**Background**

We hire out grounds equipment to councils, orchards and solar farms. Their banks are too steep for a ride-on mower and tiring to cut by hand. We want a battery-powered, remote-controlled tracked mower that an operator steers from safe ground. Hirers will hit stumps and stones, hose the machine down and haul it between sites.

**Goals**

- Cut 740 mm wide with the cutter at 2,400 r/min, at any height from 30 to 100 mm.
- Work continuously on 30° banks, climb short pitches of 45°, and stand there with the power off.
- Travel at 2.5 km/h or more.
- Mow for 2 hours per charge at a mean draw of 1.4 kW. Our chargers and spare packs are 48 V.
- Answer the remote control at 100 m.
- Let our depot change cutting edges and damaged covers with hand tools.

**Constraints**

- Volume: 300 a year.
- Production cost: at most EUR 5,500 each, with no more than EUR 40,000 of tooling in all.
- Size over everything: 1,250 mm wide and 1,400 mm long, to suit our trailers, and 700 mm high, to pass under solar tables.
- Mass: at most 260 kg.
- The cutter stops within 5 s of a stop command, loss of radio or loss of supply.
- Thrown objects: pass the test of ISO 5395.
- The machine may drop off a kerb onto one track. Allow three times its weight there.
- People lean on it. Whatever guards the bodywork takes 1 kN without a lasting bend.
- It works in rain, dust and wet grass, and is washed with a hose.
- It is tied down at four points with 25 mm lashing straps.

**Design reasoning**

**1. What the bank asks of the machine**

I size the loads for 240 kg, the top of an estimate of 230 to 240 kg. With rolling resistance at a tenth of the load on the ground:

- 30° asks 240 × 9.81 × (0.50 + 0.087) = 1,380 N of pull.
- 45° asks 240 × 9.81 × (0.707 + 0.071) = 1,830 N.
- A drop onto one track gives 3 × 240 × 9.81 = 7.1 kN.

**2. One cutter between the tracks**

Two small spindles would make a shorter deck. At 2,400 r/min, though, a 370 mm circle has tips at only 46 m/s. One 740 mm circle gives 251 rad/s × 0.37 m = 93 m/s, so there is one spindle.

The deck's skid ring is 771 mm across and the tracks stand 810 mm apart, which leaves 19.5 mm a side. The tracks are 135 mm wide. The price is a strip of 170 mm beyond the cut on each side, which the next pass must take.

**3. Raised sprockets**

A sprocket at ground level would have its axis 125 mm up. The reducer's 138 mm flange would then hang 56 mm above the ground, among the stones. I lift the axis to 320 mm, so each track becomes a triangle. Three road wheels and a front idler carry the load.

Eleven teeth at 60 mm pitch move the track 660 mm a turn, an effective radius of 105 mm.

| Each sprocket | Torque |
|---|---|
| Needed at 30° | 72 N m |
| Needed at 45° | 96 N m |
| Rated: 3.2 N m × 40 × 0.7 | 89 N m |
| Peak, for a moment | 200 N m |

A planetary reducer would waste less than the worm's 30 per cent. The cost aim decides for the worm, which also turns the motor along the body side. A 4 N m spring brake on each motor holds 160 N m at the sprocket, against 87 N m for standing at 45°.

**4. Wheels and the drop off a kerb**

If one wheel takes the whole 7.1 kN, each of its two 6204 bearings carries 3.55 kN, against a static rating near 6.6 kN. A tilted landing on the outer rim alone would put 7.1 × 51 / 44 = 8.2 kN on one bearing, above that rating. Either the wheels must be shown to share the drop, or the bearings must grow. The fixed 20 mm axle sees 3.55 kN × 34 mm = 121 N m, or about 154 MPa in C45.

The wheels are grey iron. The sprocket is ductile iron, because its teeth and keyway take shocks. A jack screw sets the idler, and the axle nuts and a guide bolt then clamp its fork. There is no recoil spring, so a stone caught in the track loads the idler directly. That load on the fork and axle is still to be worked out, and a spring added if they can't take it.

**5. A body that carries load in two plates**

A full tube frame would still need plates for the reducers and lift pivots. I let two 4 mm S355 side plates do both jobs, joined by five 30 mm square tubes. The covers can then be 1.5 mm sheet, which helps the mass.

Each track beam is a 3 mm folded channel on two 100 × 50 × 3 outriggers. A drop on the front idler alone puts 7.1 kN × 728 / 540 = 9.6 kN on the front outrigger. At 88.5 mm from the side plate that is about 850 N m, or 57 MPa. Posts inside the body lead that moment up into cross members, because the side plate alone would bend. In 30 × 30 × 2 mm tube 850 N m would make about 470 MPa, twice what S235 stands. The posts and all four cross members are therefore 30 × 30 × 4 mm tube in S355. Its section modulus of 2.65 cm³ brings the stress down to 850 / 2.65 = 321 MPa. The tube stays 30 mm square, because the raised deck passes close to the front posts. The thicker wall costs 4.6 kg.

**6. A deck that stays level and floats**

A deck hinged at one end, 600 mm from the spindle, would tilt 4.8° for 50 mm of lift. One side of the cutting circle would stand 62 mm higher than the other. Two rockshafts with equal 140 mm arms keep the deck level instead.

Actuators with 100 mm of stroke push cranks of the same 140 mm, so the cut runs from about 20 to 120 mm. The deck and cutter weigh an estimated 37 kg, or 363 N, and each actuator gives 1,500 N. The actuators only push, so the deck can ride up over a hump on its 8 mm round skid ring.

**7. Knives that fold, and a cutter that stops**

A rigid blade would send a stump's blow into the spindle. Two 4 mm knives swing on a bar instead. Each pulls about 0.30 kg × 251² × 0.295 m = 5.6 kN, and I design for 6 kN. A C45 bush with a spigot in the bar takes that pull, and the screw only clamps.

One M12 bolt alone holds the cutter on. A hexagon head on a 5 mm washer would end only 0.5 mm above the skid ring's underside, where a sharp hump can rub it. A countersunk head, flush in an 8 mm washer, keeps 5 mm. Tightened to 50 N m, the bolt pulls about 50 / (0.2 × 0.012) = 21 kN. Over the bar's 36 mm centre hole that bends the washer with 21 kN × 8.15 mm / 2π = 27 N m. With the outward push of the head's cone, the washer's bore sees about 440 MPa. It is 42CrMo4, hardened and tempered to a yield of 900 MPa.

The motor, 14 N m at 2,400 r/min or 3.5 kW, sits directly on the spindle, with no belt to service. At the highest cut its brake is still about 60 mm below the lid.

An 8 N m spring brake stops an estimated 0.12 kg m² in 0.12 × 251 / 8 = 3.8 s. The stop button and power switch cut the contactor coil, all three brakes and the lift relays directly.

**8. Keeping stones in, water out and radio through**

The deck is closed all round to 8 mm below the knives. Chain curtains hang at both ends, down to about 22 mm above the ground in front and 25 mm behind. They stop about 65 mm short of each track, and must be widened to close that gap. All their strands have six links; four would leave a gap of 74 mm behind.

Apart from the floor under the electronics, the body is open underneath, so motors, controllers and battery are sealed to IP65 or better. The receiver sits under an ASA hood, since a steel one would screen it. The hood is vacuum formed, because an injection mould of that size would use up the tooling budget.

**9. Making 300 a year**

- Chassis, deck and covers: laser-cut sheet, folded or rolled, with sawn tube in the chassis. Frames are welded in fixtures, and all is powder coated. They need no press tools.
- Guard frame: bent 34 × 2 and 20 × 2 mm tube, notched and welded.
- Wheels and sprockets: sand cast, then machined at seats, bores, keyways, end faces and running faces.
- Spindle parts, axles and spacers: turned.
- Knives: laser cut, folded, hardened and ground.
- Bought: tracks, reducers, motors, brakes, actuators, bearings, gas struts, battery, controllers, lamps and chain.

**10. Cables**

The battery's plus lead runs through a 200 A fuse, a breaker and a contactor. The deck's five leads hang in loops that take up the lift. Five looms plug into the control box, and no two have the same number of ways.

**11. Assembly and service**

1. Weld and coat the frames, then fit the floor electrics and plug in the looms.
2. Hang the wheels, bolt on the gear motors, and lay on and tension the tracks.
3. Fit the rockshafts, bring the complete deck in from below, and pin on the tie rods and actuators.
4. Bolt on the guard frame, control plate, covers and curtains.
5. Connect the remaining leads, strap in and connect the battery, hinge on the lid, then screw on the front grille.
6. Test the stop circuit, blade stopping time, radio loss and holding on a ramp.

Knives change from below, with the machine raised on stands and its breaker off, by one screw and one lock nut each. Covers come off with M6 and M4 screws. The lid opens 80° over the battery.

**12. Check against the brief**

| Target | Verdict |
|---|---|
| 740 mm cut, 2,400 r/min | met |
| Height 30 to 100 mm | met: about 20 to 120 mm |
| 30° continuously | met on torque for a straight climb: 72 of 89 N m; turning, grip and tipping to be tested |
| 45° for short pitches | 96 N m is 8 per cent above rated, so short climbs only; how long the motors bear it is to be worked out, grip and tipping to be tested |
| Stand at 45°, power off | met on brake torque; grip to be tested |
| 2.5 km/h | met: 75 r/min × 0.66 m = 3.0 km/h |
| 2 h at 1.4 kW, 48 V | met on capacity with a new pack: 48 × 67 / 1,400 = 2.3 h; 2 h needs 87 per cent of that, so draw and ageing are to be tested |
| Radio at 100 m | to be tested |
| Hand-tool service | met for knives and sheet covers; the hood is bonded on and changes with its lid |
| Width 1,250 mm | met: 1,117 mm over the axle ends |
| Length 1,400 mm | met: about 1,236 mm |
| Height 700 mm | met: about 624 mm over the latch handles |
| 260 kg | estimated at 230 to 240 kg; to be weighed |
| Cutter stop in 5 s | 3.8 s worked; to be tested |
| Thrown objects | open: the 65 mm gaps beside the curtains must be closed before the test; the gaps under them, 22 mm in front and 25 mm behind, are doubtful too, and a seventh link would all but close them |
| Drop onto one track | not shown: the axles and outriggers hold, but a tilted landing can overload a bearing, and the posts and cross members see 321 of 355 MPa, or 348 at 260 kg; the welds between posts and cross members, which carry the same moment, must be worked out before release, with gussets if they fall short, and the drop tested |
| 1 kN on the guard | met in bending at mid-rail: about 178 of S235's 235 MPa, 1 kN × 1.08 m / 4 over 1,520 mm³; hoop, legs and welds to be tested |
| Rain and hose | sealed units chosen; whole machine to be tested |
| Four lashing points | met on size: loops 34 mm inside; their pull to be tested |
| Cost and tooling | not costed yet against EUR 5,500 and EUR 40,000, which must come before release; worm reducers, laser-cut sheet, sand castings and the formed hood serve it |

design.py (build123d, millimetres) builds the pieces and their assembly, and ends with product, the parts list, where each made piece names the folder of its shop programs. Its other words: bodies: what moves as one, the first standing still; joins: how the copies of a body hold; joints: a tree, each at 0 in the pose drawn; stops: copies that meet at the end of a range; loops: pins that close a linkage; couples: gears, screws, belts and cables; rolls: how it runs on the floor; cables: drawn only; order: each copy with the way it comes from, and how far; show: about six seconds of the product at work; along: threaded on before the wire is fixed; yearly: how many are made in a year; spec: the ratings, loads, sizes and flows of such a product; drives: what moves each axis; tools: tool points with their payload. Part 1 of 4:

FILE: design.py
"""Radio-controlled tracked slope mower, 48 V, 740 mm cut. x to its right, y forward, z up."""

import math
from functools import cache

from build123d import *


X, Y, Z = Vector(1, 0, 0), Vector(0, 1, 0), Vector(0, 0, 1)
SIDES = (1, -1)  # right, left: copies are numbered in this order
SKIN, MESH, LIGHT, SHEET, PLATE, HEAVY = 1.5, 1, 2, 3, 4, 6  # steel thicknesses
CLEAR = {3: 3.4, 4: 4.5, 5: 5.5, 6: 6.6, 8: 9, 10: 11, 12: 13, 20: 20.5}  # clearance holes
WELD_NUTS = {4: (9, 3.5, 6), 5: (10, 4, 7), 6: (11, 5, 8), 12: (19, 10, 15)}  # DIN 929: across flats, height, the hole for its collar
NUT_HOLE = {d: sizes[2] for d, sizes in WELD_NUTS.items()}

# Tracks and running gear; places are (y, z)
TRACK_W, TRACK_X, TRACK_LINKS = 135, 472.5, 39
BELT, LUG_H, HORN_H, POCKET_DEPTH = 16, 12, 17, 15
HORN_X = (11, 20)  # the horns stand beside the pockets, between each wheel's two rims
ROLLER_R, IDLER_R = 52, 64
RIM_X, RIM_T, HUB_R, HUB_W, WAIST_R = (22, 36), 6, 30, 60, 23
ROLLERS = [(y, ROLLER_R + BELT + LUG_H) for y in (-500, -170, 115)]
IDLER = (383, IDLER_R + BELT + LUG_H)
SPROCKET = (-100, 320)
SPROCKET_R, TOOTH_H, TEETH, SPROCKET_W = 97, 13, 11, 18
SPROCKET_HUB = (28, -32, 18)  # radius, inner end, outer end
DRIVE_D, KEY_W, KEY_H, KEY_DEPTH, KEYWAY_TO = 25, 8, 7, 4, 15.8  # DIN 6885 key on a 25 mm shaft
WHEEL_BEARING = (20, 47, 14)  # 6204-2RS
SEAT_PRESS = 0.02  # bearing seats are this much under the outer rings (N7)
WHEEL_SPAN, WHEEL_RELIEF, WHEEL_BORE = 30, (41, 1.5), 30  # between the bearings; the relief clears their inner rings, the bore centres the spacer
AXLE_L, AXLE_THREAD, AXLE_CHAMFER, SPACER_D = 172, 31, 1.7, 28
BEAM_W, BEAM_TOP, BEAM_BOTTOM = 115, 156, 45
TENSION_TRAVEL, GUIDE_BOLT = (-28, 12), (325, 104)  # back to fit the track, forward to take up its wear
JACK_Y, JACK_T, JACK_PLAY, JACK_L, SPANNER_SLOT = 182, 12, 0.2, 90, (16, 72)
FORK_Y, FORK_W, FORK_T, FORK_H, FORK_BEND = 252, 107.5, 5, 50, 8.5
BEAM_PLAY, FORK_PLAY = 0.4, 0.2  # a side, for the wheels to go in; the axle nuts draw it shut
SPACER_L = BEAM_W / 2 - SHEET - BEAM_PLAY - WHEEL_SPAN / 2 - WHEEL_BEARING[2]
FORK_SPACER_L = FORK_W / 2 - FORK_T - FORK_PLAY - WHEEL_SPAN / 2 - WHEEL_BEARING[2]

# Track drive, on the right
WORM_RATIO, WORM_OFFSET, WORM_X, WORM_FLANGE_Y = 40, 63, 315, 100
REDUCER_SPIGOT, REDUCER_PCD, TRACK_MOTOR_PCD, TRACK_MOTOR_L, BRAKE_PCD = 80, 115, 104, 165, 70

# Chassis
BODY_X = 384  # outer face of the side plates
INNER_X = BODY_X - PLATE
REAR_Y, CORNER_R, WALL_END_Y, WALL_TOP, WALL_RISE = -666, 82, -564, 231, 0.575
FRONT_Y, FRONT_Z, CHEEK_Y = 535, 192, 510
REAR_BEAM_Y, FLOOR_Z, FLOOR_FRONT = -603, 207, -430
END_BEAM = (357, 25, 67, 41)  # half face, set-back of its ends, top flange, face
MEMBER, ACTUATOR_BEAM, CRUSH_D = 30, (-495, 370), 14.2
MEMBERS = [(145, 237), (385, 237), (-385, 237), (-185, 440)]  # two under the battery, one over the deck's rear edge, one above the reducers
OUTRIGGER, OUTRIGGER_Y, OUTRIGGER_Z, DRAIN_D = (100, 50), (-345, 195), 123, 5
POCKET, POCKET_L, POCKETS = 40, 32, [(459, 274, -32), (-452, 326, 55)]  # y, z of the mouth, lean

# Chain curtains
STRANDS, STRAND_PITCH, CHAIN_WIRE, CHAIN_PITCH, CHAIN_INSIDE = 41, 16.7, 3, 24, 6.5
STRIP_L, STRIP_SCREWS, STRIP_SCREW_DROP, STRIP_DROP, ROD_IN, ROD_D = 700, [154 * k for k in range(-2, 3)], 34, 45, 16, 6
# The front one's rod lies in the open, on ears; both end beams have the holes for either
STRAND_LINKS, FRONT_STRANDS, FRONT_PITCH, FRONT_DROP, ROD_OUT, ROD_RISE = 6, 38, 18, 33, 16, 9
BRACKET_X, BRACKET_DROP, EAR_X = [130 * (k - 2.5) for k in range(6)], 12, [-351, *[90 * k for k in range(-3, 4)], 351]

# Deck, at its middle height
CUT_D, CUT_Z, BLADE_Y = 740, 70, -30
DECK_R, DECK_BOTTOM, DECK_TOP, DECK_T, SKID_D, PAD_T, PAD_R = CUT_D / 2 + 10, 62, 153, 2.5, 8, 8, 90
# Ribs tie the pad and the lugs to the skirt: the deck's first mode is 75 Hz, against the blade's 40
RIB_H, RIB_END_H, LUG_RIB_H, RUNNER_H = 45, 12, 40, 25
SPINDLE_Z = DECK_TOP + PAD_T  # the spindle's pieces are measured from here
SPINDLE_BEARING, SHAFT_PRESS = (30, 62, 16), 0.01  # 6206-2RS: the upper on a k5 seat, the lower clamped on a js5 one
LOW_BEARING_Z, SPINDLE_SPAN, SPINDLE_BORE, SEAT_LEAD = -53, 28, 55, 63
HIGH_BEARING_TOP = LOW_BEARING_Z + 2 * SPINDLE_BEARING[2] + SPINDLE_SPAN
HOUSING_D, HOUSING_H, BARREL_D, BARREL_L, SEAL = 170, 28, 88, 63, (38, 62, 7)
MOTOR_SPIGOT, SPIGOT_DEPTH, BLADE_MOTOR_PCD = 80, 5, 150
SHAFT_HEAD, SHAFT_END, HUB_SEAT_D, TANG, TANG_SLOT = (38, 16), -82, 24.98, (10, 12), 10.1
BLADE_HUB_Z, BLADE_HUB_D, BLADE_HUB_T, PILOT, BAR_SCREW_X = -78, 100, 10, (36, 6), 36
BLADE_WASHER_T = 8  # hardened, for it bridges the bar's centre hole; the bolt's head is sunk in it
KNIFE_SWING = [-120, 165]  # the knives fly out by their own mass, and fold back from a stone
BAR_T, BAR_W, KNIFE_PIVOT, KNIFE_W, KNIFE_BUSH_D, KNIFE_BUSH_FILLET, BEVEL = 8, 64, 230, 60, 30, 0.5, 30
KNIFE_SEAT_D, KNIFE_SEAT_LEAD, BLADE_BRAKE_PCD, BLADE_BRAKE_H = 20, 0.8, 90, 43

# Deck lift
SHAFT_Y, SHAFT_Z, ARM_L, TIE_R, ARM_X, ARM_GAP, STROKE = (-170, 330), 230, 140, 85, 215, 15.5, 100
ROCK_TUBE, ROCK_BUSH_D, ROCK_L, LUG_T = (30, 4), 23, 740, 8
STUB_D, STUB_L, STUB_FLANGE, STUB_TAP, SHIM_T = 20, 32, (32, 6), 20, 2  # the shims are chosen to suit the welded frame's width
ACTUATOR_L, TIE_END = 280, 33

# Guard frame: centre lines of the right half
TUBE_D, TUBE_WALL, TUBE_BEND, THIN_D, THIN_WALL, THIN_BEND = 34, 2, 60, 20, 2, 50
HOOP_TOP, HOOP_LEAN, HOOP_KNEE, HOOP_FOOT = Vector(0, 548, 376), 10, 185, (274, -176)
RAIL = [Vector(150, HOOP_TOP.Y, HOOP_TOP.Z), Vector(283, 258, 505), Vector(221, -385, 526), Vector(208, -530, 476)]
UPPER_RAIL = [Vector(218, -414, 523), Vector(172, RAIL[3].Y, 527)]
POST_X, LEG_X, TAB_W, TAB_HOLE = 76, 125, 24, 30
TAB_BEVEL, TAB_BITE = 30, 0.04  # weld preparation

# Covers
COVER_X, CROSS_FALL = BODY_X + SKIN, 0.23
SHOULDER = [(-455, 475), (-335, 499), (195, 476), (382, 429), (405, 415)]  # its outer edge
SHOULDER_IN = [(238, -420), (245, -335), (297, 195), (304, 262), (248, 382), (194, 503), (205, 528), (228, 535)]
SHOULDER_FOOT, FLANGE_H, FLANGE_SCREW, SIDE_HOLE = (413, 305), 30, (399, 318), 5.2
LOUVRES = [(372, -308, 284), (370, -195, 296), (370, -80, 308), (370, 32, 318), (370, 128, 325), (366, 232, 320)]  # outer x and y, inner x
LOUVRE_W, LOUVRE_SKEW = 34, 0.8
LAMP_SCREWS = [(26, 13), (156, 13), (132, 36), (44, 60)]
COVER_REAR, COVER_RISE, WING_RISE = (-671, 372), 0.67, 0.32
BAND_BOTTOM, BAND_END_Y, BAND_SCREWS, BAND_FEET_X = 241, -330, [(-348, 442), (-425, 425)], 206
VENTS, VENT, VENT_PITCH, VENT_Z = 9, (36, 90), 68, 298
LID_REAR, LID_KNEE, LID_FALL, LID_BEND, LID_OPENS = (-280, 537), (310, 505), 0.5, 60, 80
HINGE_X, HINGE_Y, KNUCKLE, SMALL_EYE = 91, 526, (14, 34), 8.3
HOOD_TOP, HOOD_CROWN, HOOD_WALL, HOOD_R, HOOD_RIM, INSERT_T = 615, 2200, 3.2, 9, 4, 3
HOOD_REAR, HOOD_PORT, HOOD_PORT_D = [(-275, 536), (-252, 612)], (-96, -172), 72
PANEL_Z, PANEL_FRONT, PANEL_KNEE, PANEL_REAR, PANEL_FALL = 526, -286, -385, -484, 0.33
LATCH_X, LATCH_Y, KEEPER_Z, LATCH_LEAN = 158, -305, 560, 24
# On an arm of 60 mm the two struts hold the open lid with 18 N m; nose up on a bank of 45 degrees it weighs on them with 14
STRUT_X, STRUT_FOOT, STRUT_HEAD_Y, STRUT_DROP, LID_RIB_X = 120, (450, 165), 496, 63, 162

# Battery and electrics
BATTERY, BATTERY_Y, STRAP_X, PAD_SIZE, PAD, PAD_FREE = (360, 250, 168), 265, 110, (30, 220), 8, 12
BOX, BOX_AT, BOARD, BOARD_HOLES, MOUNT_H = (200, 130, 56), (-10, -568), (170, 110), (160, 100), 15


# ---------------------------------------------------------------- drawing aids


def at(point, way=Z, across=None):
    """The place of a piece whose z axis points along way."""
    return Plane(origin=point, z_dir=way, x_dir=across).location


def sided(point, side):
    x, y, z = point
    return Vector(side * x, y, z)


def slope(point, per_x, per_y):
    """A plane through point that rises by per_x and per_y."""
    return Plane(origin=point, x_dir=(1, 0, per_x), z_dir=(-per_x, -per_y, 1))


def on(plane, x, y):
    """The point of a plane above x, y."""
    o, n = plane.origin, plane.z_dir
    return Vector(x, y, o.Z - (n.X * (x - o.X) + n.Y * (y - o.Y)) / n.Z)


def local(plane, point):
    return tuple(plane.to_local_coords(Vector(point)))[:2]


def ring_of(count, diameter, start=45):
    turns = [math.radians(start + 360 * k / count) for k in range(count)]
    return [(diameter / 2 * math.cos(a), diameter / 2 * math.sin(a)) for a in turns]


def both_halves(corners):
    """A symmetric outline from the corners of its right half."""
    return [*corners, *[(-c[0], *c[1:]) for c in corners[::-1]]]


def path(points, radii, closed=False):
    """A wire through points, with each corner rounded by its radius."""
    turns, count = [], len(points)
    for k, (p, r) in enumerate(zip(points, radii)):
        if not r or not closed and k in (0, count - 1):
            turns.append([p])
            continue
        a, b = (points[k - 1] - p).normalized(), (points[(k + 1) % count] - p).normalized()
        half = math.radians(a.get_angle(b)) / 2
        turns.append([p + a * (r / math.tan(half)), p + (a + b).normalized() * (r / math.sin(half) - r), p + b * (r / math.tan(half))])
    edges = []
    for k, turn in enumerate(turns):
        if len(turn) == 3:
            edges.append(Edge.make_three_point_arc(*turn))
        following = turns[(k + 1) % count][0]
        if (closed or k < count - 1) and (following - turn[-1]).length > 1e-6:
            edges.append(Edge.make_line(turn[-1], following))
    return Wire(edges)


def contour(corners, radius=0):
    """A sketch face through corners (u, v) or (u, v, radius)."""
    if sum(a[0] * b[1] - a[1] * b[0] for a, b in zip(corners, [*corners[1:], corners[0]])) < 0:
        corners = corners[::-1]
    return Face(path([Vector(c[0], c[1]) for c in corners], [c[2] if len(c) > 2 else radius for c in corners], closed=True))


def grid_in(face, pitch, margin=0):
    """The points of a square grid that lie on a sketch face, margin or more from its edge."""
    box, edge = face.bounding_box(), face.outer_wire()
    columns, rows = (range(math.floor(lo / pitch), math.ceil(hi / pitch) + 1) for lo, hi in ((box.min.X, box.max.X), (box.min.Y, box.max.Y)))
    points = [Vector(i * pitch, j * pitch) for i in columns for j in rows]
    return [p for p in points if face.is_inside(p) and edge.distance_to(p) >= margin]


def perforated(face, points, diameter):
    return Face(face.outer_wire(), [*face.inner_wires(), *[Wire.make_circle(diameter / 2, Plane(origin=p)) for p in points]])


def facet(corners):
    """A flat face through corners in space; (corner, radius) rounds one."""
    corners = [c if len(tuple(c)) == 2 else (c, 0) for c in corners]
    return Face(path([Vector(p) for p, _ in corners], [r for _, r in corners], closed=True))


def folded(t, radius, inward, base, *flanges):
    """Sheet of thickness t, lying on the inward side of the base facet. Each flange begins with the two ends of the edge that it is bent from."""
    faces = [facet(base)]
    drawn, normal = list(faces), faces[0].normal_at()
    depths, bends = [normal if normal.dot(Vector(inward)) > 0 else -normal], []
    for flange in flanges:
        a, b, child = Vector(flange[0]), Vector(flange[1]), facet(flange)
        along, middle = (b - a).normalized(), (a + b) / 2
        k = next(k for k, face in enumerate(drawn) if face.distance_to(middle) < 1e-3)
        ways = []
        for face in (drawn[k], child):
            way = face.normal_at().cross(along)
            ways.append(way if face.distance_to(middle + way * 0.2) < 1e-3 else -way)
        angle, axis = (-ways[0]).get_angle(ways[1]), ways[1].cross(ways[0]).normalized()
        outer = ways[1].dot(depths[k]) > 0
        skin_r = radius + t if outer else radius
        setback = skin_r * math.tan(math.radians(angle) / 2)
        drawn.append(child), faces.append(child), depths.append(depths[k].rotate(Axis((0, 0, 0), axis), angle))
        low, high = 0, (b - a).length
        for index, way in zip((k, len(faces) - 1), ways):
            strip = lambda p, q, depth: facet([p - way, q - way, q + way * depth, p + way * depth])
            cuts = [strip(a - along * 2 * t, b + along * 2 * t, setback)]
            for end, out in ((a, -along), (b, along)):  # a relief where the sheet runs on past the bend
                if drawn[index].distance_to(end + out * 3 * t + way * 0.2) < 1e-3:
                    cuts.append(strip(end, end + out * 2 * t, setback + t))
            faces[index] = max(faces[index].cut(*cuts).faces(), key=lambda f: f.area)
            reach = [(Vector(v) - a).dot(along) for v in faces[index].vertices() if abs((Vector(v) - a).dot(way) - setback) < 1e-4]
            reach = [r for r in reach if -2 * t - 1e-3 < r < (b - a).length + 2 * t + 1e-3] or [low, high]
            low, high = max(low, min(reach)), min(high, max(reach))
        p, q = (a + along * r + ways[0] * setback for r in (low, high))
        section = facet([p, q, q + depths[k] * t, p + depths[k] * t])
        bends.append(Solid.revolve(section, angle, Axis(p + depths[k] * (skin_r if outer else -skin_r), axis)))
    flats = [Solid.extrude(face, depth * t) for face, depth in zip(faces, depths)]
    return flats[0].fuse(*flats[1:], *bends)


def skin(former, trim, t):
    """Sheet of thickness t just under that part of the former's surface which lies within trim."""
    plates = []
    for face in former.faces():
        kept = face & trim
        for patch in kept.faces() if kept else []:
            plates.append(Solid.thicken(patch, -t, normal_override=face.normal_at(patch.center())))
    return plates[0].fuse(*plates[1:])


def prism(sketch, plane, length):
    """A sketch face laid on a plane and drawn out along the plane's normal."""
    return Solid.extrude(plane * sketch, plane.z_dir * length)


def turned(corners):
    """A solid of revolution about z from corners (radius, z)."""
    return Solid.revolve(Plane.XZ * contour(corners), 360, Axis.Z)


def rod(diameter, start, end):
    start, end = Vector(start), Vector(end)
    return Solid.make_cylinder(diameter / 2, (end - start).length, Plane(origin=start, z_dir=end - start))


def bent_tube(diameter, wall, points, radius):
    line = path(points, [radius] * len(points))
    with BuildPart() as tube:
        with BuildSketch(Plane(origin=points[0], z_dir=points[1] - points[0])):
            Circle(diameter / 2)
            Circle(diameter / 2 - wall, mode=Mode.SUBTRACT)
        sweep(path=line)
    return tube.part


def mirrored(part):
    with BuildPart() as left:
        add(part.mirror(Plane.YZ))
    return left.part


def reach_tube(plane, axis, point, way):
    """How far a plate's edge under point goes along way until it leaves the tube about axis."""
    run = (axis[1] - axis[0]).normalized()
    square = lambda v: v - run * v.dot(run)
    slides = []
    for depth in range(HEAVY * 2 + 1):
        p, w = square(point - plane.z_dir * depth / 2 - axis[0]), square(way)
        if (room := p.dot(w) ** 2 - w.dot(w) * (p.dot(p) - TUBE_D**2 / 4)) > 0:
            slides.append((math.sqrt(room) - p.dot(w)) / w.dot(w))
    return max(slides) - TAB_BITE


def tab_skew(plane, axis, point, way):
    """How much further, a mm of its width, one corner of a tab stands from the tube than the other."""
    left, right = (reach_tube(plane, axis, point + plane.z_dir.cross(way) * s * TAB_W / 2, way) for s in SIDES)
    return (left - right) / TAB_W


def tab_on(plane, axis, point, outward):
    """The place of a tab that lies under plane, runs through point, and butts with its square end against the tube about axis."""
    way = plane.z_dir.cross(axis[1] - axis[0]).normalized()
    way = way if way.dot(outward) > 0 else -way
    way = (way - plane.z_dir.cross(way) * tab_skew(plane, axis, point, way)).normalized()
    return Plane(origin=point + way * reach_tube(plane, axis, point, way), x_dir=way, z_dir=plane.z_dir)


def bevelled_tab_on(plane, axis, point, outward):
    """The same for a tab that lies above or below the tube's middle, and meets it with a bevel."""
    run, lean = (axis[1] - axis[0]).normalized(), math.radians(TAB_BEVEL)
    way = plane.z_dir.cross(run).normalized()
    way = way if way.dot(outward) > 0 else -way
    middle = point - plane.z_dir * HEAVY / 2 - axis[0]
    away = plane.z_dir * math.copysign(1, (middle - run * middle.dot(run)).dot(plane.z_dir))
    way = (way - (run - away * run.dot(away)) * math.tan(lean) * away.dot(run)).normalized()
    face = way * math.cos(lean) + away * math.sin(lean)
    return Plane(origin=point + way * (TUBE_D / 2 - TAB_BITE - middle.dot(face)) / way.dot(face), x_dir=way, z_dir=plane.z_dir)


def pair(plane):
    """The places of a piece on a plane of the right side, and of its copy on the left."""
    return [at(sided(plane.origin, s), sided(plane.z_dir, s), sided(plane.x_dir, s)) for s in SIDES]


def screw_on(plane, u, v, lift=0):
    return Plane(origin=plane.from_local_coords((u, v, lift)), x_dir=plane.x_dir, z_dir=plane.z_dir)


# ---------------------------------------------------------------- planes and places that follow from the sizes

FACETS = [slope((COVER_X, *a), -CROSS_FALL, (b[1] - a[1]) / (b[0] - a[0])) for a, b in zip(SHOULDER, SHOULDER[1:])]
SEAM = [Vector(COVER_X, *SHOULDER[0]), on(FACETS[0], *SHOULDER_IN[0])]
WING = Plane(origin=SEAM[0], x_dir=SEAM[0] - SEAM[1], z_dir=(SEAM[0] - SEAM[1]).cross(Vector(0, 1, WING_RISE)))
TAIL = slope((0, *COVER_REAR), 0, COVER_RISE)
LAMP_TOP, LAMP_TIP = Vector(COVER_X, *SHOULDER[4]), on(FACETS[3], *SHOULDER_IN[-1])
LAMP = Plane(origin=LAMP_TOP, x_dir=LAMP_TIP - LAMP_TOP, z_dir=(LAMP_TIP - LAMP_TOP).cross(LAMP_TOP - Vector(COVER_X, *SHOULDER_FOOT)))  # v points up
HOOP = Plane(origin=HOOP_TOP, x_dir=-X, z_dir=Y.rotate(Axis.X, -HOOP_LEAN))  # z to the front, v up
HOOP_LINE = [HOOP.from_local_coords(p) for p in both_halves([HOOP_FOOT, (HOOP_KNEE, 0)])][::-1]
RAIL_LINE = [Vector(p) for p in both_halves([tuple(p) for p in RAIL])]
UPPER_LINE = [Vector(p) for p in both_halves([tuple(p) for p in UPPER_RAIL])]
GRILLE = HOOP.offset(-3)
LID_TOP = slope((0, *LID_REAR), 0, (LID_KNEE[1] - LID_REAR[1]) / (LID_KNEE[0] - LID_REAR[0]))
LID_NOSE = slope((0, *LID_KNEE), 0, -LID_FALL)
HINGE = on(LID_NOSE, 0, HINGE_Y) + LID_NOSE.z_dir * KNUCKLE[0] / 2
PANEL = slope((0, PANEL_KNEE, PANEL_Z), 0, PANEL_FALL)
BAR_Z = PANEL_Z - SKIN  # top of the latch bar
HOOD_BACK = Plane(origin=(0, *HOOD_REAR[0]), x_dir=X, z_dir=X.cross(Vector(0, *HOOD_REAR[1]) - Vector(0, *HOOD_REAR[0])))
KEEPER_V = (KEEPER_Z - HOOD_BACK.origin.Z) / HOOD_BACK.y_dir.Z
STRUT_HEAD = on(LID_NOSE, STRUT_X, STRUT_HEAD_Y) - LID_NOSE.z_dir * STRUT_DROP
STRUT_BASE = Vector(STRUT_X, *STRUT_FOOT)


def rail_tab(plane, run, x, y, outward, fit=tab_on):
    under, axis = plane.offset(-SKIN), RAIL_LINE[run : run + 2]
    return fit(under, axis, on(under, x, y), outward)


SHOULDER_TABS = [rail_tab(FACETS[0], 1, 266, -358, X), rail_tab(FACETS[1], 1, 313, 150, X, bevelled_tab_on), rail_tab(FACETS[3], 0, 242, 461, X, bevelled_tab_on)]
TAIL_TAB = rail_tab(TAIL, 3, 0, -570, -Y)
PANEL_TABS = [rail_tab(PANEL, 2, 170, -436, -X), rail_tab(PANEL, 3, 0, -490, Y)]
SEAM_LINE = (WING.offset(-SKIN), RAIL[2:4], WING.from_local_coords((-120, -13, -SKIN)), WING.x_dir)
SEAM_TAB = Plane(origin=SEAM_LINE[2] + WING.x_dir * reach_tube(*SEAM_LINE), x_dir=WING.x_dir, z_dir=WING.z_dir)
SEAM_HOLES = (36, 104)
GRILLE_TABS = [tab_on(GRILLE.offset(-SKIN), HOOP_LINE[0:2], GRILLE.from_local_coords((-200, -112, -SKIN)), -X),
               tab_on(GRILLE.offset(-SKIN), HOOP_LINE[1:3], GRILLE.from_local_coords((0, -40, -SKIN)), -GRILLE.y_dir)]


def tab_screws(tabs, hole=TAB_HOLE):
    return [screw_on(tab, hole, 0, SKIN) for tab in tabs]


SHOULDER_SCREWS = tab_screws(SHOULDER_TABS)
TAIL_SCREWS = [*[p for u in SEAM_HOLES for p in pair(screw_on(SEAM_TAB, u, 0, SKIN))], tab_screws([TAIL_TAB])[0].location]
PANEL_SCREWS = [*pair(tab_screws(PANEL_TABS)[0]), tab_screws(PANEL_TABS)[1].location]
GRILLE_SCREWS = [*pair(tab_screws(GRILLE_TABS)[0]), tab_screws(GRILLE_TABS)[1].location]
FOOT_SCREWS = [(x, 480) for x in (228, 282)]
BRACKET_SCREWS = [(HOOD_PORT[0] + dx, -268) for dx in (-22, 22)]
LATCH_SCREWS = [(s * LATCH_X + dx, LATCH_Y - 19) for s in SIDES for dx in (-8, 8)]
KEEPER_SCREWS = (-7, 7)
LID_SWITCH, BUFFERS = (30, -267), [(s * 175, -268) for s in SIDES]
FITTINGS = {"breaker": (-114, -436), "stop": (-39, -441), "beacon": (53, -435), "key": (133, -444)}
SOUNDER_AT = (-40, -358)

TRAY_Z = MEMBERS[0][1] + MEMBER / 2 + LIGHT
STRAP_SCREWS = [(s * STRAP_X, BATTERY_Y + e * (BATTERY[1] / 2 + 22)) for s in SIDES for e in SIDES]
FLOOR_TOP = FLOOR_Z + LIGHT
# Units on the floor: middle, and the spacing of their fixing holes in x and y
UNITS = {"track controller": ((-285, -535), (100, 170)), "blade controller": ((285, -535), (100, 170)), "converter": ((-172, -573), (0, 116)),
         "contactor": ((150, -573), (0, 90)), "fuse": ((150, -462), (90, 0)), "bus": ((-150, -462), (80, 0))}
UNIT_SCREWS = [p for (x, y), (dx, dy) in UNITS.values() for p in sorted({(x + i * dx / 2, y + j * dy / 2) for i in SIDES for j in SIDES})]
BOX_MOUNTS = [(BOX_AT[0] + i * (BOX[0] / 2 + 9), BOX_AT[1] + j * (BOX[1] / 2 - 15)) for i in SIDES for j in SIDES]
ROD_AT, FRONT_ROD_AT = Vector(0, -ROD_IN, ROD_RISE - STRIP_DROP), Vector(0, ROD_OUT, ROD_RISE - FRONT_DROP)
BAND_FEET = [(s * BAND_FEET_X, REAR_Y + 15) for s in SIDES]


# ---------------------------------------------------------------- covers


def louvre(k, grow=0):
    """A shoulder slot as a sketch on its facet; the last one is the wide one."""
    if k < len(LOUVRES):
        x0, y, x1 = LOUVRES[k]
        rise, half = LOUVRE_SKEW * (x0 - x1), LOUVRE_W / 2
        corners = [(x0, y - half), (x0, y + half), (x1, y + rise + half), (x1, y + rise - half)]
    else:
        corners = [(366, 282), (364, 336), (288, 370), (305, 328)]
    plane = FACETS[1 if k < 5 else 2]
    face = contour([local(plane, on(plane, *c)) for c in corners], 5)
    return Face(face.outer_wire().offset_2d(grow)) if grow else face


SIDE_WINDOW = [(222, 456, 3), (374, 417, 8), (391, 402, 8), (394, 342, 3), (222, 438, 3)]
LAMP_WINDOW = [(38, -20), (138, -20), (124, -31), (51, -51)]


@cache
def make_right_shoulder():
    edge = [Vector(COVER_X, *p) for p in SHOULDER]
    inner = [on(FACETS[k], *p) for k, p in zip((0, 1, 1, 2, 2, 3, 3, 3), SHOULDER_IN)]

    def hinge(k):
        way = (edge[k + 1] - edge[k]).normalized()
        return [edge[k] + way * 2, edge[k + 1] - way * 2]

    def side(k):
        a, b = hinge(k)
        return [a, b, (b + Vector(0, -2, -FLANGE_H), 2), (a + Vector(0, 2, -FLANGE_H), 2)]

    lamp_hinge = [LAMP.from_local_coords((u, 0)) for u in (5, (LAMP_TIP - LAMP_TOP).length)]
    foot = local(LAMP, (COVER_X, *SHOULDER_FOOT))
    with BuildPart() as shoulder:
        add(folded(SKIN, 2, -Z, [edge[1], edge[2], inner[2], inner[1]],
                   [edge[1], inner[1], (inner[0], 3), edge[0]],
                   [edge[2], inner[2], (inner[3], 70), inner[4], edge[3]],
                   [edge[3], inner[4], (inner[5], 20), (inner[6], 10), inner[7], edge[4]],
                   [*lamp_hinge, LAMP_TIP - LAMP.y_dir * 11, (LAMP.from_local_coords((foot[0] + 3, foot[1] + 1)), 2)],
                   side(0), side(1),
                   [*hinge(2), (COVER_X, SHOULDER[3][0] - 3, SHOULDER[3][1] - 6), (COVER_X, SHOULDER[4][0] - 2, SHOULDER[4][1] - 5),
                    ((COVER_X, SHOULDER_FOOT[0] - 2, SHOULDER_FOOT[1]), 3), ((COVER_X, FLANGE_SCREW[0] - 6, SHOULDER_FOOT[1]), 5), ((COVER_X, SHOULDER[2][0] + 4, 423), 3)]))
        for k in range(len(LOUVRES) + 1):
            with BuildSketch(FACETS[1 if k < 5 else 2]):
                add(louvre(k))
            extrude(amount=3, both=True, mode=Mode.SUBTRACT)
        with BuildSketch(Plane.YZ.offset(COVER_X)):
            add(contour(SIDE_WINDOW))
            with Locations(FLANGE_SCREW):
                Circle(SIDE_HOLE / 2)
        extrude(amount=-SKIN, mode=Mode.SUBTRACT)
        with BuildSketch(LAMP):
            add(contour(LAMP_WINDOW, 3))
            with Locations(*[(u, -v) for u, v in LAMP_SCREWS]):
                Circle(CLEAR[4] / 2)
        extrude(amount=-SKIN, mode=Mode.SUBTRACT)
        with Locations(*[s.location for s in SHOULDER_SCREWS]):
            Hole(4, 3)
    return shoulder.part


def make_left_shoulder():
    return mirrored(make_right_shoulder())


def shoulder_mesh(plane, corners, slots):
    outline = contour([local(plane, on(plane, *c)) for c in corners], 4)
    with BuildPart() as mesh:
        holes = {tuple(p) for k in slots for p in grid_in(louvre(k, 1), 10)}
        extrude(perforated(outline, [p for p in sorted(holes) if outline.outer_wire().distance_to(p) > 5.5], 7), -MESH)
    return mesh.part


def make_rear_shoulder_mesh():
    return shoulder_mesh(FACETS[1], [(379, -331), (379, 190), (316, 190), (316, 168), (331, 168), (331, 132), (311, 132), (266, -331)], range(5))


def make_front_shoulder_mesh():
    return shoulder_mesh(FACETS[2], [(378, 201), (378, 378), (274, 378), (310, 290), (310, 201)], (5, 6))


def make_side_mesh():
    outline = contour([(214, 465), (377, 424), (398, 407), (402, 334), (390, 335), (214, 432)], 2)
    with BuildPart() as mesh:
        extrude(perforated(outline, grid_in(outline, 10, 8), 7), -MESH)
    return mesh.part


def make_lamp_guard():
    outline = contour([(15, -6), (177, -6), (137, -43), (38, -70)], 4)
    top, bottom = LAMP_WINDOW[0][1], LAMP_WINDOW[2:]
    with BuildPart() as guard:
        with BuildSketch():
            add(outline)
            with Locations(*[(u, -v) for u, v in LAMP_SCREWS]):
                Circle(CLEAR[4] / 2, mode=Mode.SUBTRACT)
            for k in range(11):  # the slots fan out like the window
                a, b = Vector(43 + 8.8 * k, top), Vector(bottom[1]) + (Vector(bottom[0]) - Vector(bottom[1])) * (k / 10.6)
                with Locations((a + b) / 2):
                    SlotCenterToCenter((a - b).length - 3, 3.5, rotation=math.degrees(math.atan2((a - b).Y, (a - b).X)), mode=Mode.SUBTRACT)
        extrude(amount=SKIN)
    return guard.part


def make_rear_cover():
    former = prism(contour(both_halves([(450, -720), (450, -412)])), Plane.XY.offset(250), 400)
    for plane in (TAIL, WING, Plane(origin=sided(WING.origin, -1), z_dir=sided(WING.z_dir, -1))):
        former = former.split(plane, Keep.BOTTOM)
    ridges = [e for e in former.edges() if TAIL.contains(e.center(), 1e-4) and WING.contains(Vector(abs(e.center().X), e.center().Y, e.center().Z), 1e-4)]
    plan = contour(both_halves([(COVER_X + 1.5, COVER_REAR[0], CORNER_R + 4), (COVER_X + 1.5, SEAM[0].Y - 1.5, 2), (SEAM[1].X - 2, SEAM[1].Y - 1, 2), (RAIL[3].X + 21, RAIL[3].Y - 16, TUBE_BEND + 20)]))
    with BuildPart() as cover:
        add(skin(former.fillet(220, ridges), prism(plan, Plane.XY.offset(300), 300), SKIN))
        with Locations(*TAIL_SCREWS):
            Hole(4, 3)
    return cover.part


def rear_former(grow):
    return prism(contour(both_halves([(BODY_X + grow, REAR_Y - grow, CORNER_R + grow), (BODY_X + grow, 0)])), Plane.XY.offset(100), 500)


VENT_X = [VENT_PITCH * (k - VENTS // 2) for k in range(VENTS)]


def make_rear_band():
    rise = lambda y: BAND_BOTTOM + WALL_RISE * max(y - REAR_Y + SKIN, 0)
    knee, below = -578, 8
    top = lambda y: min(on(TAIL, 0, y).Z, on(WING, COVER_X, y).Z) - below
    step = SHOULDER[0][1] - FLANGE_H - 3
    side = contour([(REAR_Y - 10, rise(REAR_Y - 10)), (REAR_Y - SKIN + 0.01, BAND_BOTTOM), (BAND_END_Y, rise(BAND_END_Y)), (BAND_END_Y, step + 25), (SEAM[0].Y - 2, step - 1),
                    (SEAM[0].Y - 2, top(SEAM[0].Y - 2)), (knee, top(knee)), (REAR_Y - 10, top(REAR_Y - 10))])
    with BuildPart() as band:
        add(skin(rear_former(SKIN), prism(side, Plane.YZ.offset(-500), 1000), SKIN))
        with BuildSketch(Plane.XZ.offset(-REAR_Y)):
            with Locations(*[(x, VENT_Z) for x in VENT_X]):
                RectangleRounded(*VENT, 6)
        extrude(amount=SKIN, mode=Mode.SUBTRACT)
        with Locations(*[at((s * COVER_X, *p), X) for s in SIDES for p in BAND_SCREWS]):
            Hole(SIDE_HOLE / 2, 3)
    return band.part


def make_vent_backing():
    half, top, bend = VENT_X[-1] + VENT[0] / 2 + 8, VENT_Z + VENT[1] / 2 + 14, BAND_BOTTOM + 2 * MESH
    face = contour(both_halves([(half, bend), (half, top, 4)]))
    hexagons = [Wire.make_polygon([(x + 11.5 * i + u, VENT_Z + 11.2 * j + v) for u, v in ring_of(6, 9, 0)]) for x in VENT_X for i in (-1, 0, 1) for j in range(-4, 5)]
    root = [(-half, REAR_Y, BAND_BOTTOM), (half, REAR_Y, BAND_BOTTOM)]
    with BuildPart() as foot:
        add(folded(MESH, MESH, Y, [*root, (half, REAR_Y, bend + 1), (-half, REAR_Y, bend + 1)], [*root, ((half, REAR_Y + 26, BAND_BOTTOM), 4), ((-half, REAR_Y + 26, BAND_BOTTOM), 4)]))
        with Locations(*[(*p, BAND_BOTTOM) for p in BAND_FEET]):
            Hole(4, 3)
    return foot.part.fuse(prism(Face(face.outer_wire(), hexagons), Plane.XZ.offset(-REAR_Y), -MESH))


def make_grille():
    lean = math.atan2(HOOP_FOOT[0] - HOOP_KNEE, -HOOP_FOOT[1])
    gap, bottom = TUBE_D / 2 + 1.5, (FRONT_Z + 3 - GRILLE.origin.Z) / GRILLE.y_dir.Z
    edge = lambda v: HOOP_KNEE - v * math.tan(lean) - gap / math.cos(lean)
    outline = contour(both_halves([(edge(bottom), bottom, 3), (edge(-gap), -gap, TUBE_BEND - gap)]))
    screws = [Vector(local(GRILLE, s.position)) for s in GRILLE_SCREWS]
    with BuildPart() as grille:
        holes = [p for p in grid_in(outline, 12.5, 8) if min((p - s).length for s in screws) > 12]
        extrude(perforated(perforated(outline, screws, 8), holes, 8), -SKIN)
    return grille.part


def lid_former(sink=0):
    top, nose = LID_TOP.offset(-sink), LID_NOSE.offset(-sink)
    knee = LID_KNEE[0] + (on(nose, 0, LID_KNEE[0]).Z - on(top, 0, LID_KNEE[0]).Z) / (LID_FALL - top.z_dir.Y / top.z_dir.Z)
    side = contour([(-400, 200), (600, 200), (600, on(nose, 0, 600).Z), (knee, on(top, 0, knee).Z, LID_BEND - sink), (-400, on(top, 0, -400).Z)])
    return prism(side, Plane.YZ.offset(-400), 800)


MESH_WINDOW = [(84, 452, 12), (193, 215, 12), (150, 190, 12)]


def make_lid():
    front, tongue = HINGE_Y - 13, KNUCKLE[1] / 2
    plan = contour(both_halves([(HINGE_X - tongue, front), (HINGE_X - tongue, HINGE_Y + 5, 2), (HINGE_X + tongue, HINGE_Y + 5, 2), (HINGE_X + tongue, front),
                                (140, front, 6), (258, 256, 50), (206, LID_REAR[0], 8)]))
    window = contour(both_halves([*MESH_WINDOW[:2], (160, 180, 12), (140, -232, 15)]))
    with BuildPart() as lid:
        add(skin(lid_former(), prism(Face(plan.outer_wire(), [window.outer_wire()]), Plane.XY.offset(300), 300), SKIN))
    return lid.part


def make_lid_rib():
    under = lambda y, drop=0: (y, min(on(plane.offset(-SKIN), 0, y).Z for plane in (LID_TOP, LID_NOSE)) - drop)
    rear, front, relief, depth = -240, 452, (160, 326), 24  # the relief clears the mesh
    with BuildPart() as rib:
        with BuildSketch(Plane.YZ):
            add(contour([under(rear), under(relief[0]), under(relief[0], 2), (*under(LID_KNEE[0], 2), 40), under(relief[1], 2), under(relief[1]), under(front),
                         (*under(front, depth), 8), (*under(LID_KNEE[0], depth), 40), (*under(rear, 9), 4)]))
        extrude(amount=PLATE / 2, both=True)
    return rib.part


def make_hinge_plate():  # carries the struts' and the ribs' forces to the hinges
    under, front, tongue, side = LID_NOSE.offset(-SKIN), HINGE_Y - 14, KNUCKLE[1] / 2 - 1, LID_RIB_X - PLATE / 2
    plan = both_halves([(HINGE_X - tongue, front, 2), (HINGE_X - tongue, HINGE_Y + 3, 2), (HINGE_X + tongue, HINGE_Y + 3, 2), (HINGE_X + tongue, front, 2),
                        (137, front, 6), (side, 461, 6), (side, 396, 0), (129, 396, 4), (95, 470, 8)])
    with BuildPart() as plate:
        with BuildSketch(under):
            add(contour([(*local(under, on(under, x, y)), r) for x, y, r in plan]))
        extrude(amount=-PLATE)
    return plate.part


def make_lid_mesh():
    plan = contour(both_halves([(92, 465, 6), (212, 205, 6), (184, 168, 6)]))
    top, nose = LID_TOP.offset(-SKIN), LID_NOSE.offset(-SKIN)
    fields = [(top, [(160, 196), (192, 214), (158, 290)]), (nose, [(139, 331), (84, 452)])]
    with BuildPart() as mesh:
        add(skin(lid_former(SKIN), prism(plan, Plane.XY.offset(300), 300), MESH))
        for plane, corners in fields:
            field = contour([local(plane, on(plane, *c)) for c in both_halves(corners)])
            rim = [p for p in grid_in(field, 13) if min(e.distance_to(p) for e in field.edges() if abs(e.center().X) > 1 or on(plane, 0, 450).Y < plane.from_local_coords(e.center()).Y) < 44]
            add([rod(8.5, plane.from_local_coords(p + Z), plane.from_local_coords(p - Z * 2)) for p in rim], mode=Mode.SUBTRACT)
    return mesh.part


# The hood's faces on the right, each through three points that run anticlockwise seen from outside
HOOD_FACES = [[(192, -275, 536), (209, 60, 520), (202, 60, 590)],  # skirt
              [(172, -255, 607), (207, 60, 545), (176, 100, 607)],  # flank
              [(209, 60, 520), (86, 414, 455), (80, 412, 525)],  # cheek
              [(110, 150, 610), (177, 95, 608), (95, 385, 491)]]  # bevel
HOOD_HEM = (550, 8)  # the foot of the rear face stands more upright: the crease's z, lean
HOOD_FRONT = [[(0, 142, 615), (100, 412, 477), (-100, 412, 477)], [(0, 413, 477), (100, 417, 452), (-100, 417, 452)]]
INSERT_PLAN = [(-34, -226, 8), (141, -226, 8), (154, 78, 25), (0, 122, 420), (-154, 78, 25), (-146, -116, 10), (-40, -116, 25)]
INSERT_LAP = 6
HOOD_ARCH = [(50, 500), (108, 562, 30), (275, 500)]  # an air inlet in the rim of each cheek: along it from its rear corner, z


def hood_cheek(side=1):
    """The cheek's plane, and an upright one along it on which the arch is drawn."""
    a, b, c = (sided(p, side) for p in HOOD_FACES[2])
    face = Plane(origin=a, z_dir=(b - a).cross(c - a) * side)
    along = Z.cross(face.z_dir) * side
    return face, Plane(origin=(a.X, a.Y, 0), x_dir=along, z_dir=along.cross(Z))


def crown(sink):
    return rod(2 * (HOOD_CROWN - sink), (0, -500, HOOD_TOP - HOOD_CROWN), (0, 600, HOOD_TOP - HOOD_CROWN)).rotate(Axis((0, 0, HOOD_TOP - HOOD_CROWN), Y), 90)


def lid_height(y):
    return min(on(LID_TOP, 0, y).Z, on(LID_NOSE, 0, y).Z)


@cache
def hood_form(wall):
    """The hood as a solid, wall inside its outer face, with its sides running on below the rim."""
    crease = HOOD_BACK.origin + HOOD_BACK.y_dir * ((HOOD_HEM[0] - HOOD_BACK.origin.Z) / HOOD_BACK.y_dir.Z)
    planes = [HOOD_BACK, Plane(origin=crease, z_dir=(-Y).rotate(Axis.X, -HOOD_HEM[1]))]
    for corners, sides in [*[(f, SIDES) for f in HOOD_FACES], *[(f, (1,)) for f in HOOD_FRONT]]:
        a, b, c = map(Vector, corners)
        normal = (b - a).cross(c - a)
        normal = normal if normal.dot(a - Vector(0, 50, 500)) > 0 else -normal
        planes += [Plane(origin=sided(a, s), z_dir=sided(normal, s)) for s in sides]
    core = (Solid.make_box(600, 900, 300, Plane((-300, -400, 420))) & crown(HOOD_R)).solid()
    for plane in planes:
        core = core.split(plane.offset(-HOOD_R), Keep.BOTTOM)
    return core.offset_3d(None, HOOD_R - wall)


@cache
def hood_above_rim():
    """The outer form down to where the trimmed rim begins, and the faces that it stands on."""
    upper = (hood_form(0) - lid_former(-HOOD_RIM)).solid()
    return upper, [f for f in upper.faces() if f.normal_at().Z < -0.5]


def make_hood():
    upper, soles = hood_above_rim()
    with BuildPart() as hood:
        add([upper, *[Solid.extrude(sole, -Z * 2 * HOOD_RIM) for sole in soles]])
        add([hood_form(HOOD_WALL), lid_former()], mode=Mode.SUBTRACT)
        with BuildSketch(Plane.XY.offset(HOOD_TOP + 1)):
            add(contour(INSERT_PLAN))
            with Locations(HOOD_PORT):
                Circle(HOOD_PORT_D / 2)
        extrude(amount=-20, mode=Mode.SUBTRACT)
        with BuildSketch(*[hood_cheek(s)[1] for s in SIDES]):
            add(contour(HOOD_ARCH))
        extrude(amount=15, both=True, mode=Mode.SUBTRACT)
        with Locations(*[screw_on(HOOD_BACK, s * LATCH_X + dx, KEEPER_V).location for s in SIDES for dx in KEEPER_SCREWS]):
            Hole(CLEAR[4] / 2, HOOD_WALL + 1)
    return hood.part


def make_hood_grille():
    with BuildPart() as grille:
        with BuildSketch(Plane.XY.offset(HOOD_TOP)):
            add(contour(INSERT_PLAN))
            offset(amount=INSERT_LAP)
            with Locations((0, -6)), GridLocations(12, 0, 20, 1):
                Rectangle(5, 160, mode=Mode.SUBTRACT)
        extrude(amount=-20)
        add(crown(HOOD_WALL), mode=Mode.INTERSECT)
        add(crown(HOOD_WALL + INSERT_T), mode=Mode.SUBTRACT)
    return grille.part


def make_control_plate():
    side = contour([(-600, 300), (-200, 300), (-200, PANEL_Z), (PANEL_KNEE, PANEL_Z, 2 + SKIN), (-600, on(PANEL, 0, -600).Z)])
    plan = contour(both_halves([(16, -498, 5), (22, PANEL_REAR, 3), (186, PANEL_REAR, 32), (204, PANEL_FRONT, 5)]))
    with BuildPart() as plate:
        add(skin(prism(side, Plane.YZ.offset(-300), 600), prism(plan, Plane.XY.offset(400), 200), SKIN))
        with BuildSketch(PANEL):
            for name, d in (("stop", 22.3), ("key", 22.3), ("beacon", 20.5)):  # IEC 60947-5-1 panel holes, M20
                with Locations(local(PANEL, on(PANEL, *FITTINGS[name]))):
                    Circle(d / 2)
            with Locations(local(PANEL, on(PANEL, *FITTINGS["breaker"]))):
                RectangleRounded(38.6, 48.6, 1)
                with GridLocations(0, 66, 1, 2):
                    Circle(CLEAR[4] / 2)
        extrude(amount=-SKIN, mode=Mode.SUBTRACT)
        with Locations(*PANEL_SCREWS):
            Hole(4, 3)
        with Locations(*[(*p, PANEL_Z) for p in LATCH_SCREWS]):
            Hole(CLEAR[5] / 2, 3)
        with Locations((*SOUNDER_AT, PANEL_Z)):
            Hole(22.3 / 2, 3)
    return plate.part


# ---------------------------------------------------------------- guard frame


def notch(point, way, diameter=TUBE_D):
    """Where a hole saw passes across a tube's end."""
    return point - way.normalized() * 45, point + way.normalized() * 45, diameter


RAIL_NOTCHES = [notch(sided(RAIL[0], s), sided(X + HOOP.y_dir * -0.06, s), TUBE_D + 1.5) for s in SIDES]
UPPER_NOTCHES = [notch(sided(RAIL[2] + (RAIL[3] - RAIL[2]) * 0.33, s), sided(RAIL[2] - RAIL[3], s)) for s in SIDES]
POST_L = UPPER_RAIL[1].Z - RAIL[3].Z
POST_NOTCHES = [notch(Vector(), X), notch(Z * POST_L, X, THIN_D)]
POST_ENDS = (10, POST_L - 4)
RAIL_SHORT, UPPER_SHORT = 4, 4  # the tubes are cut this far short of the axis that they meet


def shortened(line, by):
    return [line[0] + (line[1] - line[0]).normalized() * by, *line[1:-1], line[-1] + (line[-2] - line[-1]).normalized() * by]


def make_guard_rail():
    with BuildPart() as rail:
        add(bent_tube(TUBE_D, TUBE_WALL, shortened(RAIL_LINE, RAIL_SHORT), TUBE_BEND))
        add([rod(d, a, b) for a, b, d in RAIL_NOTCHES], mode=Mode.SUBTRACT)
    return rail.part


def make_front_hoop():
    return bent_tube(TUBE_D, TUBE_WALL, HOOP_LINE, TUBE_BEND)


def make_upper_rail():
    with BuildPart() as rail:
        add(bent_tube(THIN_D, THIN_WALL, shortened(UPPER_LINE, UPPER_SHORT), THIN_BEND))
        add([rod(d, a, b) for a, b, d in UPPER_NOTCHES], mode=Mode.SUBTRACT)
    return rail.part


def make_rail_post():
    with BuildPart() as post:
        with BuildSketch(Plane.XY.offset(POST_ENDS[0])):
            Circle(THIN_D / 2)
            Circle(THIN_D / 2 - THIN_WALL, mode=Mode.SUBTRACT)
        extrude(amount=POST_ENDS[1] - POST_ENDS[0])
        add([rod(d, a, b) for a, b, d in POST_NOTCHES], mode=Mode.SUBTRACT)
    return post.part


def tab(holes, skew=0, start=0):
    half = TAB_W / 2
    with BuildPart() as plate:
        with BuildSketch():
            add(contour([(start - skew * half, -half), (holes[-1] + 11, -half, 8), (holes[-1] + 11, half, 8), (start + skew * half, half)]))
            with Locations(*[(u, 0) for u in holes]):
                Circle(3, mode=Mode.SUBTRACT)  # M6
        extrude(amount=-HEAVY)
    return plate.part


def make_cover_tab():
    return tab([TAB_HOLE])


TAB_TOE = HEAVY / 2 * math.tan(math.radians(TAB_BEVEL))


def shoulder_tab_blank():
    return tab([TAB_HOLE], start=-TAB_TOE - 0.3)


def make_shoulder_tab():
    with BuildPart() as plate:
        add(shoulder_tab_blank())
        with BuildSketch(Plane.XZ):
            add(contour([(-TAB_TOE, -HEAVY), (TAB_TOE, 0), (-HEAVY, 0), (-HEAVY, -HEAVY)]))
        extrude(amount=TAB_W, both=True, mode=Mode.SUBTRACT)
    return plate.part


def make_seam_tab():
    return tab(SEAM_HOLES, tab_skew(*SEAM_LINE))


FOOT_X = sum(x for x, _ in FOOT_SCREWS) / 2


def make_hoop_foot():
    face, half = HOOP.offset(-TUBE_D / 2), 42
    up = lambda x, z: face.from_local_coords((-x, (z - face.origin.Z) / face.y_dir.Z))
    with BuildPart() as foot:
        add(folded(PLATE, PLATE, -Y, [up(-half, FRONT_Z), up(half, FRONT_Z), (up(half, FRONT_Z + 14), 6), (up(12, FRONT_Z + 52), 6), (up(-12, FRONT_Z + 52), 6), (up(-half, FRONT_Z + 14), 6)],
                   [up(-half, FRONT_Z), up(half, FRONT_Z), ((half, 462, FRONT_Z), 6), ((-half, 462, FRONT_Z), 6)]))
        with Locations(*[(x - FOOT_X, y, FRONT_Z) for x, y in FOOT_SCREWS]):
            Hole(CLEAR[8] / 2, PLATE + 1)
    return foot.part


def make_rail_leg():
    y, z, top, half = RAIL[3].Y - HEAVY / 2, ACTUATOR_BEAM[1] + MEMBER / 2, RAIL[3].Z - TUBE_D / 2, 22
    with BuildPart() as leg:
        add(folded(HEAVY, HEAVY, Y, [(-half, y, z), (half, y, z), (half, y, top), (-half, y, top)],
                   [(-half, y, z), (half, y, z), ((half, ACTUATOR_BEAM[0] + 14, z), 6), ((-half, ACTUATOR_BEAM[0] + 14, z), 6)]))
        with Locations((0, ACTUATOR_BEAM[0], z)):
            Hole(CLEAR[8] / 2, HEAVY + 1)
    return leg.part

def make_latch_bar():
    top = Plane.XY.offset(BAR_Z)
    ends = [p - X * reach_tube(top, RAIL[1:3], p, -X) for p in (Vector(200, y, BAR_Z) for y in (-336, -254))]
    with BuildPart() as bar:
        with BuildSketch(top):
            add(contour(both_halves([(p.X, p.Y) for p in ends])))
            for points, d in ((LATCH_SCREWS, 5), (BRACKET_SCREWS, 6), ([LID_SWITCH], 12.3)):
                with Locations(*points):
                    Circle(d / 2, mode=Mode.SUBTRACT)
            with Locations((0, -305)):
                RectangleRounded(264, 34, 10, mode=Mode.SUBTRACT)
        extrude(amount=-HEAVY)
    return bar.part


def make_hinge_lug():
    pin, hoop = (HINGE.Y, HINGE.Z), (HOOP_TOP.Y, HOOP_TOP.Z)
    with BuildPart() as lug:
        with BuildSketch(Plane.YZ):
            with Locations(pin):
                Circle(10)
            with Locations(hoop):
                Circle(14)
            make_hull()
            with Locations(hoop):
                Circle(TUBE_D / 2, mode=Mode.SUBTRACT)
            with Locations(pin):
                Circle(SMALL_EYE / 2, mode=Mode.SUBTRACT)
        extrude(amount=PLATE / 2, both=True)
    return lug.part


def make_hinge_knuckle():
    with BuildPart() as knuckle:
        Cylinder(KNUCKLE[0] / 2, KNUCKLE[1])
        Hole(SMALL_EYE / 2)
    return knuckle.part


def make_keeper_bracket():
    face, half = HOOD_BACK.offset(-HOOD_WALL), 14
    root = (on(LID_TOP, 0, face.origin.Y).Z - face.origin.Z) / face.y_dir.Z
    a, b = (on(LID_TOP, x, face.from_local_coords((0, root)).Y) for x in (-half, half))
    up = face.y_dir * (KEEPER_V + 9 - root)
    with BuildPart() as bracket:
        add(folded(PLATE, 2 * PLATE, Y, [a, b, (b + up, 4), (a + up, 4)], [a, b, (b + LID_TOP.y_dir * 30, 4), (a + LID_TOP.y_dir * 30, 4)]))
        with Locations(*[screw_on(face, dx, KEEPER_V).location for dx in KEEPER_SCREWS]):
            Hole(2, PLATE + 1)  # M4
    return bracket.part


def hood_cleat_plane():
    """On the lid, against the inside of the hood's right skirt: u along the wall, v inward."""
    a, b, c = map(Vector, HOOD_FACES[0])
    wall = Plane(origin=a, z_dir=(b - a).cross(c - a)).offset(-HOOD_WALL)
    along = LID_TOP.z_dir.cross(wall.z_dir).normalized()
    start = on(LID_TOP, 200, 10)
    inward = LID_TOP.z_dir.cross(along)
    return Plane(origin=start - inward * ((start - wall.origin).dot(wall.z_dir) / inward.dot(wall.z_dir)), x_dir=along, z_dir=LID_TOP.z_dir), wall


def make_hood_cleat():
    seat, wall = hood_cleat_plane()
    up = seat.to_local_coords(seat.origin + wall.z_dir.cross(seat.x_dir)) * 17
    a, b = Vector(-35, 0), Vector(35, 0)
    with BuildPart() as cleat:
        add(folded(SKIN, SKIN, Z, [a, b, (b + Y * 22, 3), (a + Y * 22, 3)], [a, b, (b + up, 3), (a + up, 3)]))
    return cleat.part


# ---------------------------------------------------------------- chassis


def make_side_plate():
    low, deep = 130, OUTRIGGER_Z - OUTRIGGER[1] / 2 - 7
    ears = [[(y - 75, low, 10), (y - 57, deep, 6), (y + 57, deep, 6), (y + 75, low, 10)] for y in OUTRIGGER_Y]
    arch = [(BLADE_Y - 112, low, 8), (BLADE_Y - 112, 216, 25), (BLADE_Y + 112, 216, 25), (BLADE_Y + 112, low, 8)]  # the deck's rim rises into it
    with BuildPart() as plate:
        with BuildSketch(Plane.YZ):
            add(contour([(WALL_END_Y, 160, 5), (-535, low, 10), *ears[0], *arch, *ears[1], (490, low, 10), (CHEEK_Y, 150, 5), (CHEEK_Y, 246), (409, 301), (408, 328, 4), (384, 328, 4),
                         (150, 455, 40), (-296, 462, 40), (-365, 453, 20), (-450, 436, 20), (WALL_END_Y, 385, 10)]))
            with Locations(SPROCKET):
                Circle(REDUCER_SPIGOT / 2 + 0.15, mode=Mode.SUBTRACT)
                with Locations(*ring_of(4, REDUCER_PCD)):
                    Circle(CLEAR[10] / 2, mode=Mode.SUBTRACT)
            with Locations(*[(y, SHAFT_Z) for y in SHAFT_Y]):
                Circle(CLEAR[10] / 2, mode=Mode.SUBTRACT)
            with Locations(*BAND_SCREWS, FLANGE_SCREW):
                Circle(2, mode=Mode.SUBTRACT)  # M4
        extrude(amount=PLATE / 2, both=True)
    return plate.part


@cache
def make_right_cheek():
    x, top, notch_z = INNER_X, (232, CHEEK_Y, 343), FRONT_Z + 54
    with BuildPart() as cheek:
        add(folded(LIGHT, LIGHT, -Y, [(x, CHEEK_Y, 246), top, (281, CHEEK_Y, notch_z), ((304, CHEEK_Y, notch_z), 5), (304, CHEEK_Y, FRONT_Z), (x, CHEEK_Y, FRONT_Z)],
                   [(x, CHEEK_Y, 246), top, (top[0] + 6, CHEEK_Y - 18, top[2] + 6), (x, 415, 246 + (CHEEK_Y - 415) * (6 + 6 * 97 / 148) / 18)]))
    return cheek.part


def make_left_cheek():
    return mirrored(make_right_cheek())


def make_end_beam():
    """Front and rear; its origin is the middle of the edge between face and top."""
    half, back, depth, height = END_BEAM
    gap, end = 2 * SHEET + 2, INNER_X
    wings = [[(s * half, 0, -gap), (s * half, 0, -height), (s * (end - 1), 2 - back, -height), (s * (end - 1), 2 - back, -gap)] for s in SIDES]
    top = [(gap - half, 0, 0), (half - gap, 0, 0), (half - gap, -gap, 0), (half + 6, -gap, 0), (end, -back, 0), (end, -depth, 0)]
    with BuildPart() as beam:
        add(folded(SHEET, SHEET, -Y, [(x, 0, z) for x, z in both_halves([(half, -height), (half, -gap), (half - gap, -gap), (half - gap, 0)])],
                   [*top, *[sided(p, -1) for p in top[:1:-1]]], *wings))
        with Locations(*[at((x, 0, -STRIP_SCREW_DROP), Y) for x in STRIP_SCREWS]):
            Hole(NUT_HOLE[4] / 2, SHEET + 1)
        with Locations(*[at((x, 0, -BRACKET_DROP), Y) for x in BRACKET_X]):
            Hole(2.5, SHEET + 1)  # M5
        with Locations(*[(s * x, y - FRONT_Y, 0) for s in SIDES for x, y in FOOT_SCREWS]):
            Hole(CLEAR[8] / 2, SHEET + 1)
    return beam.part


def make_rear_wall():
    top = lambda y: WALL_TOP + WALL_RISE * (y - REAR_Y)
    side = contour([(REAR_Y - 10, FLOOR_Z), (WALL_END_Y, FLOOR_Z), (WALL_END_Y, top(WALL_END_Y)), (REAR_Y - 10, top(REAR_Y - 10))])
    with BuildPart() as wall:
        add(skin(rear_former(0), prism(side, Plane.YZ.offset(-500), 1000), LIGHT))
    return wall.part


def make_floor():
    with BuildPart() as floor:
        with BuildSketch(Plane.XY.offset(FLOOR_Z)):
            add(contour(both_halves([(BODY_X - LIGHT, REAR_Y + LIGHT, CORNER_R - LIGHT), (BODY_X - LIGHT, WALL_END_Y), (INNER_X, WALL_END_Y), (INNER_X, FLOOR_FRONT)])))
            for points, d in (([*UNIT_SCREWS, *BOX_MOUNTS], NUT_HOLE[5]), (BAND_FEET, NUT_HOLE[6]), ([(s * 100, REAR_Y + 16) for s in SIDES], 9)):  # the last are drains
                with Locations(*points):
                    Circle(d / 2, mode=Mode.SUBTRACT)
        extrude(amount=LIGHT)
    return floor.part


def box_tube(width, height, wall, length):
    with BuildPart() as tube:
        with BuildSketch(Plane.YZ):
            RectangleRounded(width, height, 2 * wall)
            RectangleRounded(width - 2 * wall, height - 2 * wall, wall, mode=Mode.SUBTRACT)
        extrude(amount=length / 2, both=True)
    return tube.part


def make_cross_member():  # its wall, like the posts', is sized for an outrigger's whole moment
    with BuildPart() as member:
        add(box_tube(MEMBER, MEMBER, PLATE, 2 * INNER_X))
        with Locations((0, 0, -MEMBER / 2)):
            Hole(DRAIN_D / 2, PLATE + 1)
    return member.part


def make_actuator_beam():
    with BuildPart() as beam:
        add(box_tube(MEMBER, MEMBER, LIGHT, 2 * INNER_X))
        with Locations(*[(s * LEG_X, 0, 0) for s in SIDES]):
            Hole(CRUSH_D / 2)
        with Locations((0, 0, -MEMBER / 2)):
            Hole(DRAIN_D / 2, LIGHT + 1)
    return beam.part


CRUSH_TUBE = (14, 2.5)


def make_crush_tube():  # carries the leg's bolt through the beam
    return sleeve(CRUSH_TUBE[0], CRUSH_TUBE[0] - 2 * CRUSH_TUBE[1], MEMBER)


FRAME_POST_Z = (OUTRIGGER_Z - OUTRIGGER[1] / 2, MEMBERS[0][1] + MEMBER / 2)
FRAME_POST_L = FRAME_POST_Z[1] - FRAME_POST_Z[0]


def make_frame_post():  # leads an outrigger's moment up into a cross member
    return box_tube(MEMBER, MEMBER, PLATE, FRAME_POST_L)


OUTRIGGER_L = TRACK_X - BEAM_W / 2 - BODY_X


def make_outrigger():
    with BuildPart() as outrigger:
        add(box_tube(*OUTRIGGER, SHEET, OUTRIGGER_L))
        with Locations((0, 0, -OUTRIGGER[1] / 2)):
            Hole(DRAIN_D / 2, SHEET + 1)
    return outrigger.part
